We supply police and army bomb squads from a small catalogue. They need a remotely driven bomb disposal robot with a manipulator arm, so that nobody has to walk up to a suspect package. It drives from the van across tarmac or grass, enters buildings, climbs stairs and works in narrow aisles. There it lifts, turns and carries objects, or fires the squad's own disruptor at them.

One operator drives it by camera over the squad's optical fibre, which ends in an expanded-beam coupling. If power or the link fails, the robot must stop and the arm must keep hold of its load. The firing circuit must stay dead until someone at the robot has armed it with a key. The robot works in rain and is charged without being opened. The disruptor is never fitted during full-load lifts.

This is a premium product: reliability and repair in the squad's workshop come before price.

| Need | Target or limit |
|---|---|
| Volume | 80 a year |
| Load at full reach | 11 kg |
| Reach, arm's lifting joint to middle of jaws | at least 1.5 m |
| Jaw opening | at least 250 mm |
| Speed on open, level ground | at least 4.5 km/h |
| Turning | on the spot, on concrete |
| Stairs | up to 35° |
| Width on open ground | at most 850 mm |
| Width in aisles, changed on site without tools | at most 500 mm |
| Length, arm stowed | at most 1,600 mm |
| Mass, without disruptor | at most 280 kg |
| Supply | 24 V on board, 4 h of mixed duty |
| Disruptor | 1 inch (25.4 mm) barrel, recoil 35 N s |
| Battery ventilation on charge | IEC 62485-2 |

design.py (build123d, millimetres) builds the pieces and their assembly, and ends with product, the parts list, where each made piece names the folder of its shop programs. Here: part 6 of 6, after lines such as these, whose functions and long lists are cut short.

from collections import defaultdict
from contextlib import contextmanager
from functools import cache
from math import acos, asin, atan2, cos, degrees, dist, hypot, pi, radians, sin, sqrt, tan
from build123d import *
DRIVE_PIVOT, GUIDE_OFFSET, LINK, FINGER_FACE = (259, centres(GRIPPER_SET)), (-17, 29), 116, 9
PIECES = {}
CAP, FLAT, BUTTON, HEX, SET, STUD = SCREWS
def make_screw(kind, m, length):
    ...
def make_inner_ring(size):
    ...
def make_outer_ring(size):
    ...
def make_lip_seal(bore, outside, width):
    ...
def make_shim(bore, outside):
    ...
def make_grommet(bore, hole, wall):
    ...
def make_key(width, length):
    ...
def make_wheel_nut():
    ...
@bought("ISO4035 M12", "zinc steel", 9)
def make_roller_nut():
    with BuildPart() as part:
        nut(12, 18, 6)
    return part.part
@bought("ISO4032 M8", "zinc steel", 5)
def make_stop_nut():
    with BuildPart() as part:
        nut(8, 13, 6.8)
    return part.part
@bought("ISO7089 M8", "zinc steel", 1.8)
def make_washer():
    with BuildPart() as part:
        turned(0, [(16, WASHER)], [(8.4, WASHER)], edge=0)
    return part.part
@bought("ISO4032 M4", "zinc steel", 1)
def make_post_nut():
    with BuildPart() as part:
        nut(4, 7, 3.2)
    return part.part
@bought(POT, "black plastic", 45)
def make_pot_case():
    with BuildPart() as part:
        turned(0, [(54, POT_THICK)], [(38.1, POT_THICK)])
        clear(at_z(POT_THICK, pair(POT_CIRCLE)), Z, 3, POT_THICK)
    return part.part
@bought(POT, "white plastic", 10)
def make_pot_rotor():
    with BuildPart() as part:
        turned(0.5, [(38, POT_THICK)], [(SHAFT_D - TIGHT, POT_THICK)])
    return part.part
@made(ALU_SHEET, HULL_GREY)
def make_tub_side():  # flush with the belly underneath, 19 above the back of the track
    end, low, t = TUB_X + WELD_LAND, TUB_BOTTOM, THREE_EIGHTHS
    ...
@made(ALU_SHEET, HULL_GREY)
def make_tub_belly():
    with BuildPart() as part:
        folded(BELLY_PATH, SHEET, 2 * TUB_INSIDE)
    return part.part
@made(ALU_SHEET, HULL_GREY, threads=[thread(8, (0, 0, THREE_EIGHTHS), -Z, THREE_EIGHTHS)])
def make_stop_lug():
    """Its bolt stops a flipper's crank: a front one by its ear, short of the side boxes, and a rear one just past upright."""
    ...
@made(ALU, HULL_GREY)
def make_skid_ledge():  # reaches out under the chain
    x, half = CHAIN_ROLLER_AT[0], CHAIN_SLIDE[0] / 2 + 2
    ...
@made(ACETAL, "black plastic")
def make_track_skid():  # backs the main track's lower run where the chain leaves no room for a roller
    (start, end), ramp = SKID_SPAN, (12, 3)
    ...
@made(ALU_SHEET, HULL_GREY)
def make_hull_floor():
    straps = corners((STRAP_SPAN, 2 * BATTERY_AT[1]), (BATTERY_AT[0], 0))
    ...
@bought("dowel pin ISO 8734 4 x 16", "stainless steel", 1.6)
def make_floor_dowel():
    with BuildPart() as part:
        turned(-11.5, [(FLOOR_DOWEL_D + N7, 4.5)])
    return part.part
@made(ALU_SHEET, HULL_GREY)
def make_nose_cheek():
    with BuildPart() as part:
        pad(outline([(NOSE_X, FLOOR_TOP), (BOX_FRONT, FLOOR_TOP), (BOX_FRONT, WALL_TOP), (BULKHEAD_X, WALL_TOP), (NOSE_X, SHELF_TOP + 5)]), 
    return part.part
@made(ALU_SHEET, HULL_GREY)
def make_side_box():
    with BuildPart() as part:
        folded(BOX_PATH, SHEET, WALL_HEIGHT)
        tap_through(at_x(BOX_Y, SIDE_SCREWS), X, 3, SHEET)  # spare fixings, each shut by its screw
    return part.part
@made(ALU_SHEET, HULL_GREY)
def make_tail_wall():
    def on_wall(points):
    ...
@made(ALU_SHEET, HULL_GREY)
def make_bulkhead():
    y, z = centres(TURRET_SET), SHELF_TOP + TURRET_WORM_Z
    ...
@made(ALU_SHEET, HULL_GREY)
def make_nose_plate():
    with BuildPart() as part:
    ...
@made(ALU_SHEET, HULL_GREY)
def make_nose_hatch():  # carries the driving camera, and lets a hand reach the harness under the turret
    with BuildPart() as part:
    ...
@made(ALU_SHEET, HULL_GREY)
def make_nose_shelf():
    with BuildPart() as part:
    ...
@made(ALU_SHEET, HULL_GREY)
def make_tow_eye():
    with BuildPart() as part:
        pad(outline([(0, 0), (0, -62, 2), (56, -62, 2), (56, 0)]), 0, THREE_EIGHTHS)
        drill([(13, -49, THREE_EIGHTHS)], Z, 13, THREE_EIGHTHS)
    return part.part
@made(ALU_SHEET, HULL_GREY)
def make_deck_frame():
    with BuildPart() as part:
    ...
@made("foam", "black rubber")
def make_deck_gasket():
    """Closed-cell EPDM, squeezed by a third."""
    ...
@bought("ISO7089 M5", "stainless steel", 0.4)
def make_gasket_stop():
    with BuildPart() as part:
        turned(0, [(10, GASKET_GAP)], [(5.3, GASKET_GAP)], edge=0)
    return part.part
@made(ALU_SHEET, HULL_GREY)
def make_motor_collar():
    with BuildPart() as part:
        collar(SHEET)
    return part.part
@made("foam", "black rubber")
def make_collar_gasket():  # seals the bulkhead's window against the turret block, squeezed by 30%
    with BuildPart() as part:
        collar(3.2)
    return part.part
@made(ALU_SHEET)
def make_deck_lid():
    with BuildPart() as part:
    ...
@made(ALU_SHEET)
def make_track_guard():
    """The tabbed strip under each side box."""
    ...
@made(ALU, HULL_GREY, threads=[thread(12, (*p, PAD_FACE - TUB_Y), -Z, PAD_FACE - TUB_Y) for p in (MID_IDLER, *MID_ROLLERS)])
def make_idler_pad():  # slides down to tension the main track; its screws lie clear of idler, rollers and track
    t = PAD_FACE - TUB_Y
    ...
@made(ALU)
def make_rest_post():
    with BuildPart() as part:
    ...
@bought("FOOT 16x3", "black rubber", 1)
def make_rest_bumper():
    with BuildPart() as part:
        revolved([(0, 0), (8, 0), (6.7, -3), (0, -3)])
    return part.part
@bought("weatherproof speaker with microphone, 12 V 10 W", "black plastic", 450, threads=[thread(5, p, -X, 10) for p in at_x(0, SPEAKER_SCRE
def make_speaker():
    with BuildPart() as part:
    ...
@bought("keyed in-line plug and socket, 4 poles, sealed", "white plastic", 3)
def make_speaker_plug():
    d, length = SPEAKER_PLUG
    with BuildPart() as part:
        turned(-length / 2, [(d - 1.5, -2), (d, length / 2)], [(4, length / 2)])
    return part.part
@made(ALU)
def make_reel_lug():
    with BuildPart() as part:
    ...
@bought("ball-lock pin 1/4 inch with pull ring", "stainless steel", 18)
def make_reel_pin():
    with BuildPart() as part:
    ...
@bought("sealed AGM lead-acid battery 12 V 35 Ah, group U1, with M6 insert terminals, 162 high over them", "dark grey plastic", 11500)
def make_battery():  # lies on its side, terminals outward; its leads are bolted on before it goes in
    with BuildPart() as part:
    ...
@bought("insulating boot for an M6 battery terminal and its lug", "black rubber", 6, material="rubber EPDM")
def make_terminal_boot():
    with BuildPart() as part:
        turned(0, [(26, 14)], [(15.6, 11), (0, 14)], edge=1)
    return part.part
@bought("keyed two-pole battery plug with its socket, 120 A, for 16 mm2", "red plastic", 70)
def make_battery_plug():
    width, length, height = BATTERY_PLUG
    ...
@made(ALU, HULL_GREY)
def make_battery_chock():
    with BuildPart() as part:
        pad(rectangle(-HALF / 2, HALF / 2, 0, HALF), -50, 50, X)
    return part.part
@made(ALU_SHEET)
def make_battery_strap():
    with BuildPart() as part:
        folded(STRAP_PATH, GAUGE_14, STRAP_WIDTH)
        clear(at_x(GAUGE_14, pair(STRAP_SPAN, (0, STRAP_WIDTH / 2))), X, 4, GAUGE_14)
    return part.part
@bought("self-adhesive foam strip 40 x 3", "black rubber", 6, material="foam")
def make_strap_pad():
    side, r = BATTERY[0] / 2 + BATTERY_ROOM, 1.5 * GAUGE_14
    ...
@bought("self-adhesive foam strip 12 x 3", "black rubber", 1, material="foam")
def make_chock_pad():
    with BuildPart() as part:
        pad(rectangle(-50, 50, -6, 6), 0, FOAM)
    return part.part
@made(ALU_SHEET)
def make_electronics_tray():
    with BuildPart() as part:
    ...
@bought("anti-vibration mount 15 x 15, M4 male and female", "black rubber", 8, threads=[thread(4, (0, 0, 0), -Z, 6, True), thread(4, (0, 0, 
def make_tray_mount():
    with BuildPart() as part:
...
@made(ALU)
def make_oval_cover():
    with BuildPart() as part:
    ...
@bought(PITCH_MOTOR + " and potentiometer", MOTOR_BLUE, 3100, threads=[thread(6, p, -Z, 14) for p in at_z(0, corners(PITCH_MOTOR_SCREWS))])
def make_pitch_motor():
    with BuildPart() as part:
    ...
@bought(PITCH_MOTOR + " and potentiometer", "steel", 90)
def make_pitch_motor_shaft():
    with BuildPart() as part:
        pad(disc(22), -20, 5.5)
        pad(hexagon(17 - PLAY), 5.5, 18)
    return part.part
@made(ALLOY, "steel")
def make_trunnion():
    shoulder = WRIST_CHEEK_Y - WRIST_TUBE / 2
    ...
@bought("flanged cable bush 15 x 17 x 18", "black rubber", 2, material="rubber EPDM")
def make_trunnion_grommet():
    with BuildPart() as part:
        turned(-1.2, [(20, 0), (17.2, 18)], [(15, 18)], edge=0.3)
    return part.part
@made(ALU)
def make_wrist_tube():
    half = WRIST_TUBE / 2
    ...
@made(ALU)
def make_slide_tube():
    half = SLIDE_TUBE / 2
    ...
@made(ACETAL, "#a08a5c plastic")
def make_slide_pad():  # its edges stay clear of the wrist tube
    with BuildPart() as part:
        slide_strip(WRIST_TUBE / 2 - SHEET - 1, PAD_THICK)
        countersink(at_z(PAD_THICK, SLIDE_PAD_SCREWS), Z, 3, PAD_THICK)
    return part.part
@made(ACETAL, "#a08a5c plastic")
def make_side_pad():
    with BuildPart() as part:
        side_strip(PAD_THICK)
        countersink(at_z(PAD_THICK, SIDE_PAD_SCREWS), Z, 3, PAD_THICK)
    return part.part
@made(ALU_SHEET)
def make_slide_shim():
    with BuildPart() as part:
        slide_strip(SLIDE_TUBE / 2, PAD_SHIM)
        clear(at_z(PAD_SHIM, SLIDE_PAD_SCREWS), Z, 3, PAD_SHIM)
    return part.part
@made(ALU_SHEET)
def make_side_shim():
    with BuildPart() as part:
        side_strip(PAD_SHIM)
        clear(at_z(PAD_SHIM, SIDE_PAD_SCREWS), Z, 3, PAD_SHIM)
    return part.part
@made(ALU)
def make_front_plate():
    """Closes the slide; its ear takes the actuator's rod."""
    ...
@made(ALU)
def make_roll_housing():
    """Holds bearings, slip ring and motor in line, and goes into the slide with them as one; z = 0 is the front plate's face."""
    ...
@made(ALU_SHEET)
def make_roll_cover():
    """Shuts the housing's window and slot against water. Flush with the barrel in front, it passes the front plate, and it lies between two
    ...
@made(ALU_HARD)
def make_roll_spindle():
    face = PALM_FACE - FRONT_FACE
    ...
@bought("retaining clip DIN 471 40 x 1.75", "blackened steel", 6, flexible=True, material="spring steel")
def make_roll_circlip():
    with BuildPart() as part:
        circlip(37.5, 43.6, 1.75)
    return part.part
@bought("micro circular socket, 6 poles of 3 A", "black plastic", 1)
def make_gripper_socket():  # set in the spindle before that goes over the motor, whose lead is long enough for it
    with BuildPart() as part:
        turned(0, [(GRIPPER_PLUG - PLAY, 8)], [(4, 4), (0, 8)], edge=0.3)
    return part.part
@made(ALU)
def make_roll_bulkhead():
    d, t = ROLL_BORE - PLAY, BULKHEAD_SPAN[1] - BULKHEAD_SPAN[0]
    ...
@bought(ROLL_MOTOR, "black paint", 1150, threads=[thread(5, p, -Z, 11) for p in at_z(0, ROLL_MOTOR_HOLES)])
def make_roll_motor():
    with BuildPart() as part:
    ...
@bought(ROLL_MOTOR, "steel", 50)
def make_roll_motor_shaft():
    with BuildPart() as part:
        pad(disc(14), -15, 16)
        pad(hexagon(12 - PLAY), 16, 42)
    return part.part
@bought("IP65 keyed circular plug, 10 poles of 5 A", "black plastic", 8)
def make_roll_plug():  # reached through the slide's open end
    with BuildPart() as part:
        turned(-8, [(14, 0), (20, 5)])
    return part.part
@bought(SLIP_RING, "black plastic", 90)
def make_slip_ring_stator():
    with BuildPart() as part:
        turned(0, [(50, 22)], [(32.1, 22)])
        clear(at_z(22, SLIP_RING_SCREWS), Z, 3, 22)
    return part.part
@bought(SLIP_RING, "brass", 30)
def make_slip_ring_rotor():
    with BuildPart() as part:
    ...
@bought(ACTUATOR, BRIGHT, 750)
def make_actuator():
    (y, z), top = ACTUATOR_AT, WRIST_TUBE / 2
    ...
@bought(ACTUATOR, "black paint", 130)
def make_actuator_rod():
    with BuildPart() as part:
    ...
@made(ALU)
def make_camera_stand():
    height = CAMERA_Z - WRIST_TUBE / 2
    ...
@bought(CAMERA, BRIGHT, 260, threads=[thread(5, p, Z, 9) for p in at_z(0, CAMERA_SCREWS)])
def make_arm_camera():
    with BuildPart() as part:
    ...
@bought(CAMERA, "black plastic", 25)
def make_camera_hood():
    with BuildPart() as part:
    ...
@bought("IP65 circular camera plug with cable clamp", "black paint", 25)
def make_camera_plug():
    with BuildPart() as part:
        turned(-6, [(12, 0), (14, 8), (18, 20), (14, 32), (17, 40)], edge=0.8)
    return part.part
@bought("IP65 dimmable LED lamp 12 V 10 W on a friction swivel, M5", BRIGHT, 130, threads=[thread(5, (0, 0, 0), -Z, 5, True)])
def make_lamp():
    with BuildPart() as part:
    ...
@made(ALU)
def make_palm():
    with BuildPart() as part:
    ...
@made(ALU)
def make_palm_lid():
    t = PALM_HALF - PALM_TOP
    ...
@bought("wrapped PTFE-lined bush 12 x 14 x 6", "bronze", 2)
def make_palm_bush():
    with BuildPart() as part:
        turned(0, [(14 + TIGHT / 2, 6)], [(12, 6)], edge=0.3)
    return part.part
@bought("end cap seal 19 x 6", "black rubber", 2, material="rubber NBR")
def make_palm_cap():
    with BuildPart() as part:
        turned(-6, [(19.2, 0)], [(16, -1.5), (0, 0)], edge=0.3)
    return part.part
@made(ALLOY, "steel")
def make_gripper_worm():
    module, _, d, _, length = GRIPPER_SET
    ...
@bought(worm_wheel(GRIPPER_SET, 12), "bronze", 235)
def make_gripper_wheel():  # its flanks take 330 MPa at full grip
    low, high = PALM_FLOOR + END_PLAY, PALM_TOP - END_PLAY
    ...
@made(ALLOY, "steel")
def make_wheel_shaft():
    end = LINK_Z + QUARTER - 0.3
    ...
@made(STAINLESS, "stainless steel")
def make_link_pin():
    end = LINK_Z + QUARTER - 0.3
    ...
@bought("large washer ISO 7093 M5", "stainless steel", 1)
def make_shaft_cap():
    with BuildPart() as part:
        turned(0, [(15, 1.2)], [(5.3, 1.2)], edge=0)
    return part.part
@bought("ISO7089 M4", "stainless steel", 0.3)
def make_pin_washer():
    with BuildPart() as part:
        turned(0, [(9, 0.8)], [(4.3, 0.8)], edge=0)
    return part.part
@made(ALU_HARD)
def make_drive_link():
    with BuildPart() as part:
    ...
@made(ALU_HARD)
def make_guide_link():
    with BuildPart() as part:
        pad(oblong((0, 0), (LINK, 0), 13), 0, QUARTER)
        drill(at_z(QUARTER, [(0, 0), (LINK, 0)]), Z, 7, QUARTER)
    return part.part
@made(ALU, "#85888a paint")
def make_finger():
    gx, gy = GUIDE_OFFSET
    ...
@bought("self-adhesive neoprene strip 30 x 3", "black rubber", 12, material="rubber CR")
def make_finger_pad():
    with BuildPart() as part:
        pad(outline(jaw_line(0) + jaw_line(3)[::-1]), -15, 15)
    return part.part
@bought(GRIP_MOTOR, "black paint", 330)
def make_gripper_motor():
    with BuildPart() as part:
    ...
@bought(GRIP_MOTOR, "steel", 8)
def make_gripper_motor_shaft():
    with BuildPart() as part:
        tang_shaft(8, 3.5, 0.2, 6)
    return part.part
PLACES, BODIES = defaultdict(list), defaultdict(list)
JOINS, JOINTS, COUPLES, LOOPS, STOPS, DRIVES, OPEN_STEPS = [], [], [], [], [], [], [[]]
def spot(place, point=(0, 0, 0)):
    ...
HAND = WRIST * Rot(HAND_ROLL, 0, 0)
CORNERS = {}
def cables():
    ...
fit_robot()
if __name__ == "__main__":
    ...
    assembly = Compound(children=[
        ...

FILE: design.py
        *[place * make_barrel_clamp() for place in PLACES["Barrel clamp"]],  # Barrel clamp
        *[place * make_tether_cleat() for place in PLACES["Tether cleat"]],  # Tether cleat
        *[place * make_tether_guide() for place in PLACES["Tether guide"]],  # Tether guide
        *[place * make_cord_clamp() for place in PLACES["Cord clamp"]],  # Cord clamp
        *[place * make_wheel_hub() for place in PLACES["Wheel hub"]],  # Wheel hub
        *[place * make_latch_barrel() for place in PLACES["Latch barrel"]],  # Latch barrel
        *[place * make_rim() for place in PLACES["Rim"]],  # Rim
        *[place * make_valve() for place in PLACES["Valve"]],  # Valve
        *[place * make_tyre() for place in PLACES["Tyre"]],  # Tyre
        *[place * make_wheel_nut() for place in PLACES["Wheel nut"]],  # Wheel nut
        *[place * make_latch_ball() for place in PLACES["Latch ball"]],  # Latch ball
        *[place * make_latch_disc() for place in PLACES["Latch disc"]],  # Latch disc
        *[place * make_latch_body() for place in PLACES["Latch body"]],  # Latch body
        *[place * make_latch_lever() for place in PLACES["Latch lever"]],  # Latch lever
        *[place * make_latch_grip() for place in PLACES["Latch grip"]],  # Latch grip
        *[place * make_latch_link() for place in PLACES["Latch link"]],  # Latch link
        *[place * make_latch_rod() for place in PLACES["Latch rod"]],  # Latch rod
        *[place * make_latch_plunger() for place in PLACES["Latch plunger"]],  # Latch plunger
        *[place * make_screw(BUTTON, 3, 6) for place in PLACES["Button screw M3x6"]],  # Button screw M3x6
        *[place * make_screw(BUTTON, 4, 6) for place in PLACES["Button screw M4x6"]],  # Button screw M4x6
        *[place * make_screw(BUTTON, 4, 8) for place in PLACES["Button screw M4x8"]],  # Button screw M4x8
        *[place * make_screw(BUTTON, 4, 10) for place in PLACES["Button screw M4x10"]],  # Button screw M4x10
        *[place * make_screw(BUTTON, 5, 10) for place in PLACES["Button screw M5x10"]],  # Button screw M5x10
        *[place * make_screw(BUTTON, 8, 16) for place in PLACES["Button screw M8x16"]],  # Button screw M8x16
        *[place * make_screw(BUTTON, 10, 20) for place in PLACES["Button screw M10x20"]],  # Button screw M10x20
        *[place * make_screw(BUTTON, 10, 25) for place in PLACES["Button screw M10x25"]],  # Button screw M10x25
        *[place * make_screw(CAP, 3, 8) for place in PLACES["Cap screw M3x8"]],  # Cap screw M3x8
        *[place * make_screw(CAP, 3, 16) for place in PLACES["Cap screw M3x16"]],  # Cap screw M3x16
        *[place * make_screw(CAP, 3, 30) for place in PLACES["Cap screw M3x30"]],  # Cap screw M3x30
        *[place * make_screw(CAP, 4, 6) for place in PLACES["Cap screw M4x6"]],  # Cap screw M4x6
        *[place * make_screw(CAP, 4, 8) for place in PLACES["Cap screw M4x8"]],  # Cap screw M4x8
        *[place * make_screw(CAP, 4, 10) for place in PLACES["Cap screw M4x10"]],  # Cap screw M4x10
        *[place * make_screw(CAP, 4, 14) for place in PLACES["Cap screw M4x14"]],  # Cap screw M4x14
        *[place * make_screw(CAP, 4, 16) for place in PLACES["Cap screw M4x16"]],  # Cap screw M4x16
        *[place * make_screw(CAP, 4, 25) for place in PLACES["Cap screw M4x25"]],  # Cap screw M4x25
        *[place * make_screw(CAP, 4, 30) for place in PLACES["Cap screw M4x30"]],  # Cap screw M4x30
        *[place * make_screw(CAP, 4, 40) for place in PLACES["Cap screw M4x40"]],  # Cap screw M4x40
        *[place * make_screw(CAP, 5, 12) for place in PLACES["Cap screw M5x12"]],  # Cap screw M5x12
        *[place * make_screw(CAP, 5, 16) for place in PLACES["Cap screw M5x16"]],  # Cap screw M5x16
        *[place * make_screw(CAP, 5, 20) for place in PLACES["Cap screw M5x20"]],  # Cap screw M5x20
        *[place * make_screw(CAP, 5, 25) for place in PLACES["Cap screw M5x25"]],  # Cap screw M5x25
        *[place * make_screw(CAP, 5, 30) for place in PLACES["Cap screw M5x30"]],  # Cap screw M5x30
        *[place * make_screw(CAP, 5, 50) for place in PLACES["Cap screw M5x50"]],  # Cap screw M5x50
        *[place * make_screw(CAP, 5, 55) for place in PLACES["Cap screw M5x55"]],  # Cap screw M5x55
        *[place * make_screw(CAP, 6, 16) for place in PLACES["Cap screw M6x16"]],  # Cap screw M6x16
        *[place * make_screw(CAP, 6, 20) for place in PLACES["Cap screw M6x20"]],  # Cap screw M6x20
        *[place * make_screw(CAP, 6, 25) for place in PLACES["Cap screw M6x25"]],  # Cap screw M6x25
        *[place * make_screw(CAP, 6, 75) for place in PLACES["Cap screw M6x75"]],  # Cap screw M6x75
        *[place * make_screw(CAP, 8, 20) for place in PLACES["Cap screw M8x20"]],  # Cap screw M8x20
        *[place * make_screw(CAP, 8, 25) for place in PLACES["Cap screw M8x25"]],  # Cap screw M8x25
        *[place * make_screw(CAP, 8, 35) for place in PLACES["Cap screw M8x35"]],  # Cap screw M8x35
        *[place * make_screw(CAP, 8, 120) for place in PLACES["Cap screw M8x120"]],  # Cap screw M8x120
        *[place * make_screw(CAP, 10, 90) for place in PLACES["Cap screw M10x90"]],  # Cap screw M10x90
        *[place * make_screw(FLAT, 3, 8) for place in PLACES["Flat screw M3x8"]],  # Flat screw M3x8
        *[place * make_screw(FLAT, 4, 10) for place in PLACES["Flat screw M4x10"]],  # Flat screw M4x10
        *[place * make_screw(FLAT, 4, 12) for place in PLACES["Flat screw M4x12"]],  # Flat screw M4x12
        *[place * make_screw(FLAT, 4, 16) for place in PLACES["Flat screw M4x16"]],  # Flat screw M4x16
        *[place * make_screw(FLAT, 5, 16) for place in PLACES["Flat screw M5x16"]],  # Flat screw M5x16
        *[place * make_screw(FLAT, 5, 20) for place in PLACES["Flat screw M5x20"]],  # Flat screw M5x20
        *[place * make_screw(FLAT, 6, 20) for place in PLACES["Flat screw M6x20"]],  # Flat screw M6x20
        *[place * make_screw(FLAT, 6, 25) for place in PLACES["Flat screw M6x25"]],  # Flat screw M6x25
        *[place * make_screw(FLAT, 6, 55) for place in PLACES["Flat screw M6x55"]],  # Flat screw M6x55
        *[place * make_screw(FLAT, 8, 20) for place in PLACES["Flat screw M8x20"]],  # Flat screw M8x20
        *[place * make_grommet(4.2, 6.6, 4.76) for place in PLACES["Grommet 4.2x6.6x4.76"]],  # Grommet 4.2x6.6x4.76
        *[place * make_grommet(5, 9, 4.76) for place in PLACES["Grommet 5x9x4.76"]],  # Grommet 5x9x4.76
        *[place * make_grommet(5, 9.5, 3.04) for place in PLACES["Grommet 5x9.5x3.04"]],  # Grommet 5x9.5x3.04
        *[place * make_grommet(7, 11, 6.35) for place in PLACES["Grommet 7x11x6.35"]],  # Grommet 7x11x6.35
        *[place * make_grommet(21, 25, 6.35) for place in PLACES["Grommet 21x25x6.35"]],  # Grommet 21x25x6.35
        *[place * make_screw(HEX, 6, 12) for place in PLACES["Hex bolt M6x12"]],  # Hex bolt M6x12
        *[place * make_screw(HEX, 8, 20) for place in PLACES["Hex bolt M8x20"]],  # Hex bolt M8x20
        *[place * make_screw(HEX, 8, 30) for place in PLACES["Hex bolt M8x30"]],  # Hex bolt M8x30
        *[place * make_inner_ring("3204") for place in PLACES["Inner ring 3204"]],  # Inner ring 3204
        *[place * make_inner_ring("6207") for place in PLACES["Inner ring 6207"]],  # Inner ring 6207
        *[place * make_inner_ring("6805") for place in PLACES["Inner ring 6805"]],  # Inner ring 6805
        *[place * make_inner_ring("6808") for place in PLACES["Inner ring 6808"]],  # Inner ring 6808
        *[place * make_inner_ring("6821") for place in PLACES["Inner ring 6821"]],  # Inner ring 6821
        *[place * make_inner_ring("7000") for place in PLACES["Inner ring 7000"]],  # Inner ring 7000
        *[place * make_inner_ring("7002") for place in PLACES["Inner ring 7002"]],  # Inner ring 7002
        *[place * make_inner_ring("32005") for place in PLACES["Inner ring 32005"]],  # Inner ring 32005
        *[place * make_inner_ring("71812") for place in PLACES["Inner ring 71812"]],  # Inner ring 71812
        *[place * make_inner_ring("QJ210") for place in PLACES["Inner ring QJ210"]],  # Inner ring QJ210
        *[place * make_inner_ring("R20") for place in PLACES["Inner ring R20"]],  # Inner ring R20
        *[place * make_key(4, 28) for place in PLACES["Key 4x28"]],  # Key 4x28
        *[place * make_key(8, 45) for place in PLACES["Key 8x45"]],  # Key 8x45
        *[place * make_key(8, 63) for place in PLACES["Key 8x63"]],  # Key 8x63
        *[place * make_key(12, 32) for place in PLACES["Key 12x32"]],  # Key 12x32
        *[place * make_lip_seal(31.75, 44.45, 4.8) for place in PLACES["Lip seal 31.75x44.45x4.8"]],  # Lip seal 31.75x44.45x4.8
        *[place * make_lip_seal(42, 52, 4) for place in PLACES["Lip seal 42x52x4"]],  # Lip seal 42x52x4
        *[place * make_lip_seal(60, 72, 5) for place in PLACES["Lip seal 60x72x5"]],  # Lip seal 60x72x5
        *[place * make_lip_seal(60, 80, 8) for place in PLACES["Lip seal 60x80x8"]],  # Lip seal 60x80x8
        *[place * make_outer_ring("3204") for place in PLACES["Outer ring 3204"]],  # Outer ring 3204
        *[place * make_outer_ring("6207") for place in PLACES["Outer ring 6207"]],  # Outer ring 6207
        *[place * make_outer_ring("6805") for place in PLACES["Outer ring 6805"]],  # Outer ring 6805
        *[place * make_outer_ring("6808") for place in PLACES["Outer ring 6808"]],  # Outer ring 6808
        *[place * make_outer_ring("6821") for place in PLACES["Outer ring 6821"]],  # Outer ring 6821
        *[place * make_outer_ring("7000") for place in PLACES["Outer ring 7000"]],  # Outer ring 7000
        *[place * make_outer_ring("7002") for place in PLACES["Outer ring 7002"]],  # Outer ring 7002
        *[place * make_outer_ring("32005") for place in PLACES["Outer ring 32005"]],  # Outer ring 32005
        *[place * make_outer_ring("71812") for place in PLACES["Outer ring 71812"]],  # Outer ring 71812
        *[place * make_outer_ring("QJ210") for place in PLACES["Outer ring QJ210"]],  # Outer ring QJ210
        *[place * make_outer_ring("R20") for place in PLACES["Outer ring R20"]],  # Outer ring R20
        *[place * make_screw(SET, 3, 3) for place in PLACES["Set screw M3x3"]],  # Set screw M3x3
        *[place * make_screw(SET, 4, 6) for place in PLACES["Set screw M4x6"]],  # Set screw M4x6
        *[place * make_screw(SET, 6, 10) for place in PLACES["Set screw M6x10"]],  # Set screw M6x10
        *[place * make_shim(22, 32) for place in PLACES["Shim 22x32"]],  # Shim 22x32
        *[place * make_shim(37, 47) for place in PLACES["Shim 37x47"]],  # Shim 37x47
        *[place * make_screw(STUD, 10, 30) for place in PLACES["Stud M10x30"]],  # Stud M10x30
    ])

    product = {
        "name": "Remotec ANDROS bomb disposal robot",
        "yearly": 80,

        "pieces": PIECES,
        "bodies": BODIES,
        "joins": JOINS,
        "joints": JOINTS,
        "couples": COUPLES,
        "loops": LOOPS,
        "stops": STOPS,
        "drives": DRIVES,
        "tools": [{"on": "Palm-1", "at": spot(HAND, (DRIVE_PIVOT[0] + LINK + 66, 0, 0)), "payload_kg": 11}],
        "rolls": {"along": [-1, 0, 0], "wheels": [[f"{end} {name} wheel", corner["tyre"]] for (end, name), corner in CORNERS.items()]},
        # Rails
        #   Battery, 24 V 35 Ah: two batteries in series, each on its own plug; slow 100 A fuse, isolator; 16 mm2 cables; it returns through the bus bar.
        #   Charging, 28.8 V 8 A: from the tail socket through the 10 A fuse, ahead of the isolator.
        #   Drive, 24 V 100 A, 150 A peak: the battery rail behind the contactor; the return diode keeps it within 1 V of the batteries when that opens.
        #     It feeds both amplifiers and, through a 20 A branch fuse and 2 x 2.5 mm2 each, the three driver boards. The RS-485 drive bus runs in the same sheaths.
        #   Logic, 12 V 5 A: the converter, on a 5 A branch fuse ahead of the contactor. It feeds the controller board, and through it transceiver, cameras and lamp.
        #   Firing, 12 V 0.3 J: a store that an isolated converter charges at 80 mA, behind the stop button, the arming switch and a 1 A fuse of its own.
        #   Accessory, 24 V 5 A: from the drive rail through the fifth branch fuse and 2 x 0.75 mm2 of the harness to the socket on the junction box.
        #   5 V 0.5 A: a regulator on each board (72 V at most), for its processor and for the sensors that it reads, and no others. Their return
        #     is a core of its own, which meets the ground only at that processor. 12 V 0.5 A: a second one on each driver board, for the gates.
        # Drives (rated and peak current; the motor's two cores), each with its sensor's cores in the same lead
        #   Front and rear amplifier, 60 A a channel: one traction motor (45 A, 75 A; 10 mm2) with brake and encoder, and one flipper motor
        #     (15 A, 21 A; 2.5 mm2) with its potentiometer.
        #   A driver board's three bridges are alike, 12 A each.
        #   Driver board 1, 18 A peak: shoulder on J2 (7.5 A, 12 A; 1.5 mm2) and turret on J3 (3 A, 6 A; 0.75 mm2), each with its potentiometer.
        #   Driver board 2, 16 A peak: elbow (5 A, 9 A; 1 mm2) and wrist pitch (4 A, 6.5 A; 0.75 mm2), each with its potentiometer; the roll brake (0.3 A).
        #   Driver board 3, 10 A peak: extension (2 A, 4 A) with its limit switches; wrist roll and gripper (2 A, 3 A each) with their absolute
        #     encoders; all 0.5 mm2. The current limit sets the grip, in steps of 20 mA or 2 N.
        #   The arm's leads meet in the harness plug, and go on as 35 thin-wall ETFE cores and a video coax, 10 across and 12 in their sheath:
        #     12 for motors, 2 for the brake, 7 for sensors and 6 for their three supplies, 3 for camera and lamp, 2 for the accessory socket,
        #     and 3 screened for the firing posts. Above the turret spindle the 7 of shoulder and accessory socket branch off to the junction box.
        #     The rest, 8.5 across, run unbroken round the shoulder in the grey conduit, round the elbow, and through the wrist's trunnion.
        #     The gripper's cores cross the slip ring.
        #   The hull is shut against rain, and the batteries' gas leaves by two hooded vents high on the tail, with air from two in the floor.
        #     Motors and amplifiers shed their heat through the tub's aluminium walls.
        # Controller board
        #   J1: firing posts, on a plug that fits nothing else. Each red post is shorted to the black one and cut off from every rail until key, arming relay
        #     and its own firing relay are all closed. J2: drive bus, arm camera and lamp. J3: transceiver, which takes fibre, speaker and
        #     both cameras' video. J4: 12 V and the contactor's coil. J5: tail socket and stop button, which cuts the coil and the firing rail. J6: arming switch. The tilt sensor is soldered to the board.
        "cables": cables(),
        "order": OPEN_STEPS[0],
        "show": [
            {"move": {"roll": 300, "front flippers": -20, "rear flippers": 55}, "seconds": 1.5},
            {"move": {"shoulder": 60, "elbow": 50, "gripper": 30, "front flippers": -37.5}, "seconds": 1},
            {"move": {"shoulder": 145, "elbow": 95, "wrist pitch": -35, "extension": 90}, "seconds": 1.5},
            {"move": {"gripper": -44}, "seconds": 0.7},
            {"move": {"shoulder": 90, "elbow": 100, "wrist pitch": -10, "extension": 0, "turret": 60, "wrist roll": 90}, "seconds": 1.5},
        ],
        "spec": {"grams": 220000, "size": [1400, 738, None], "volts": 24, "run_hours": 4},
    }
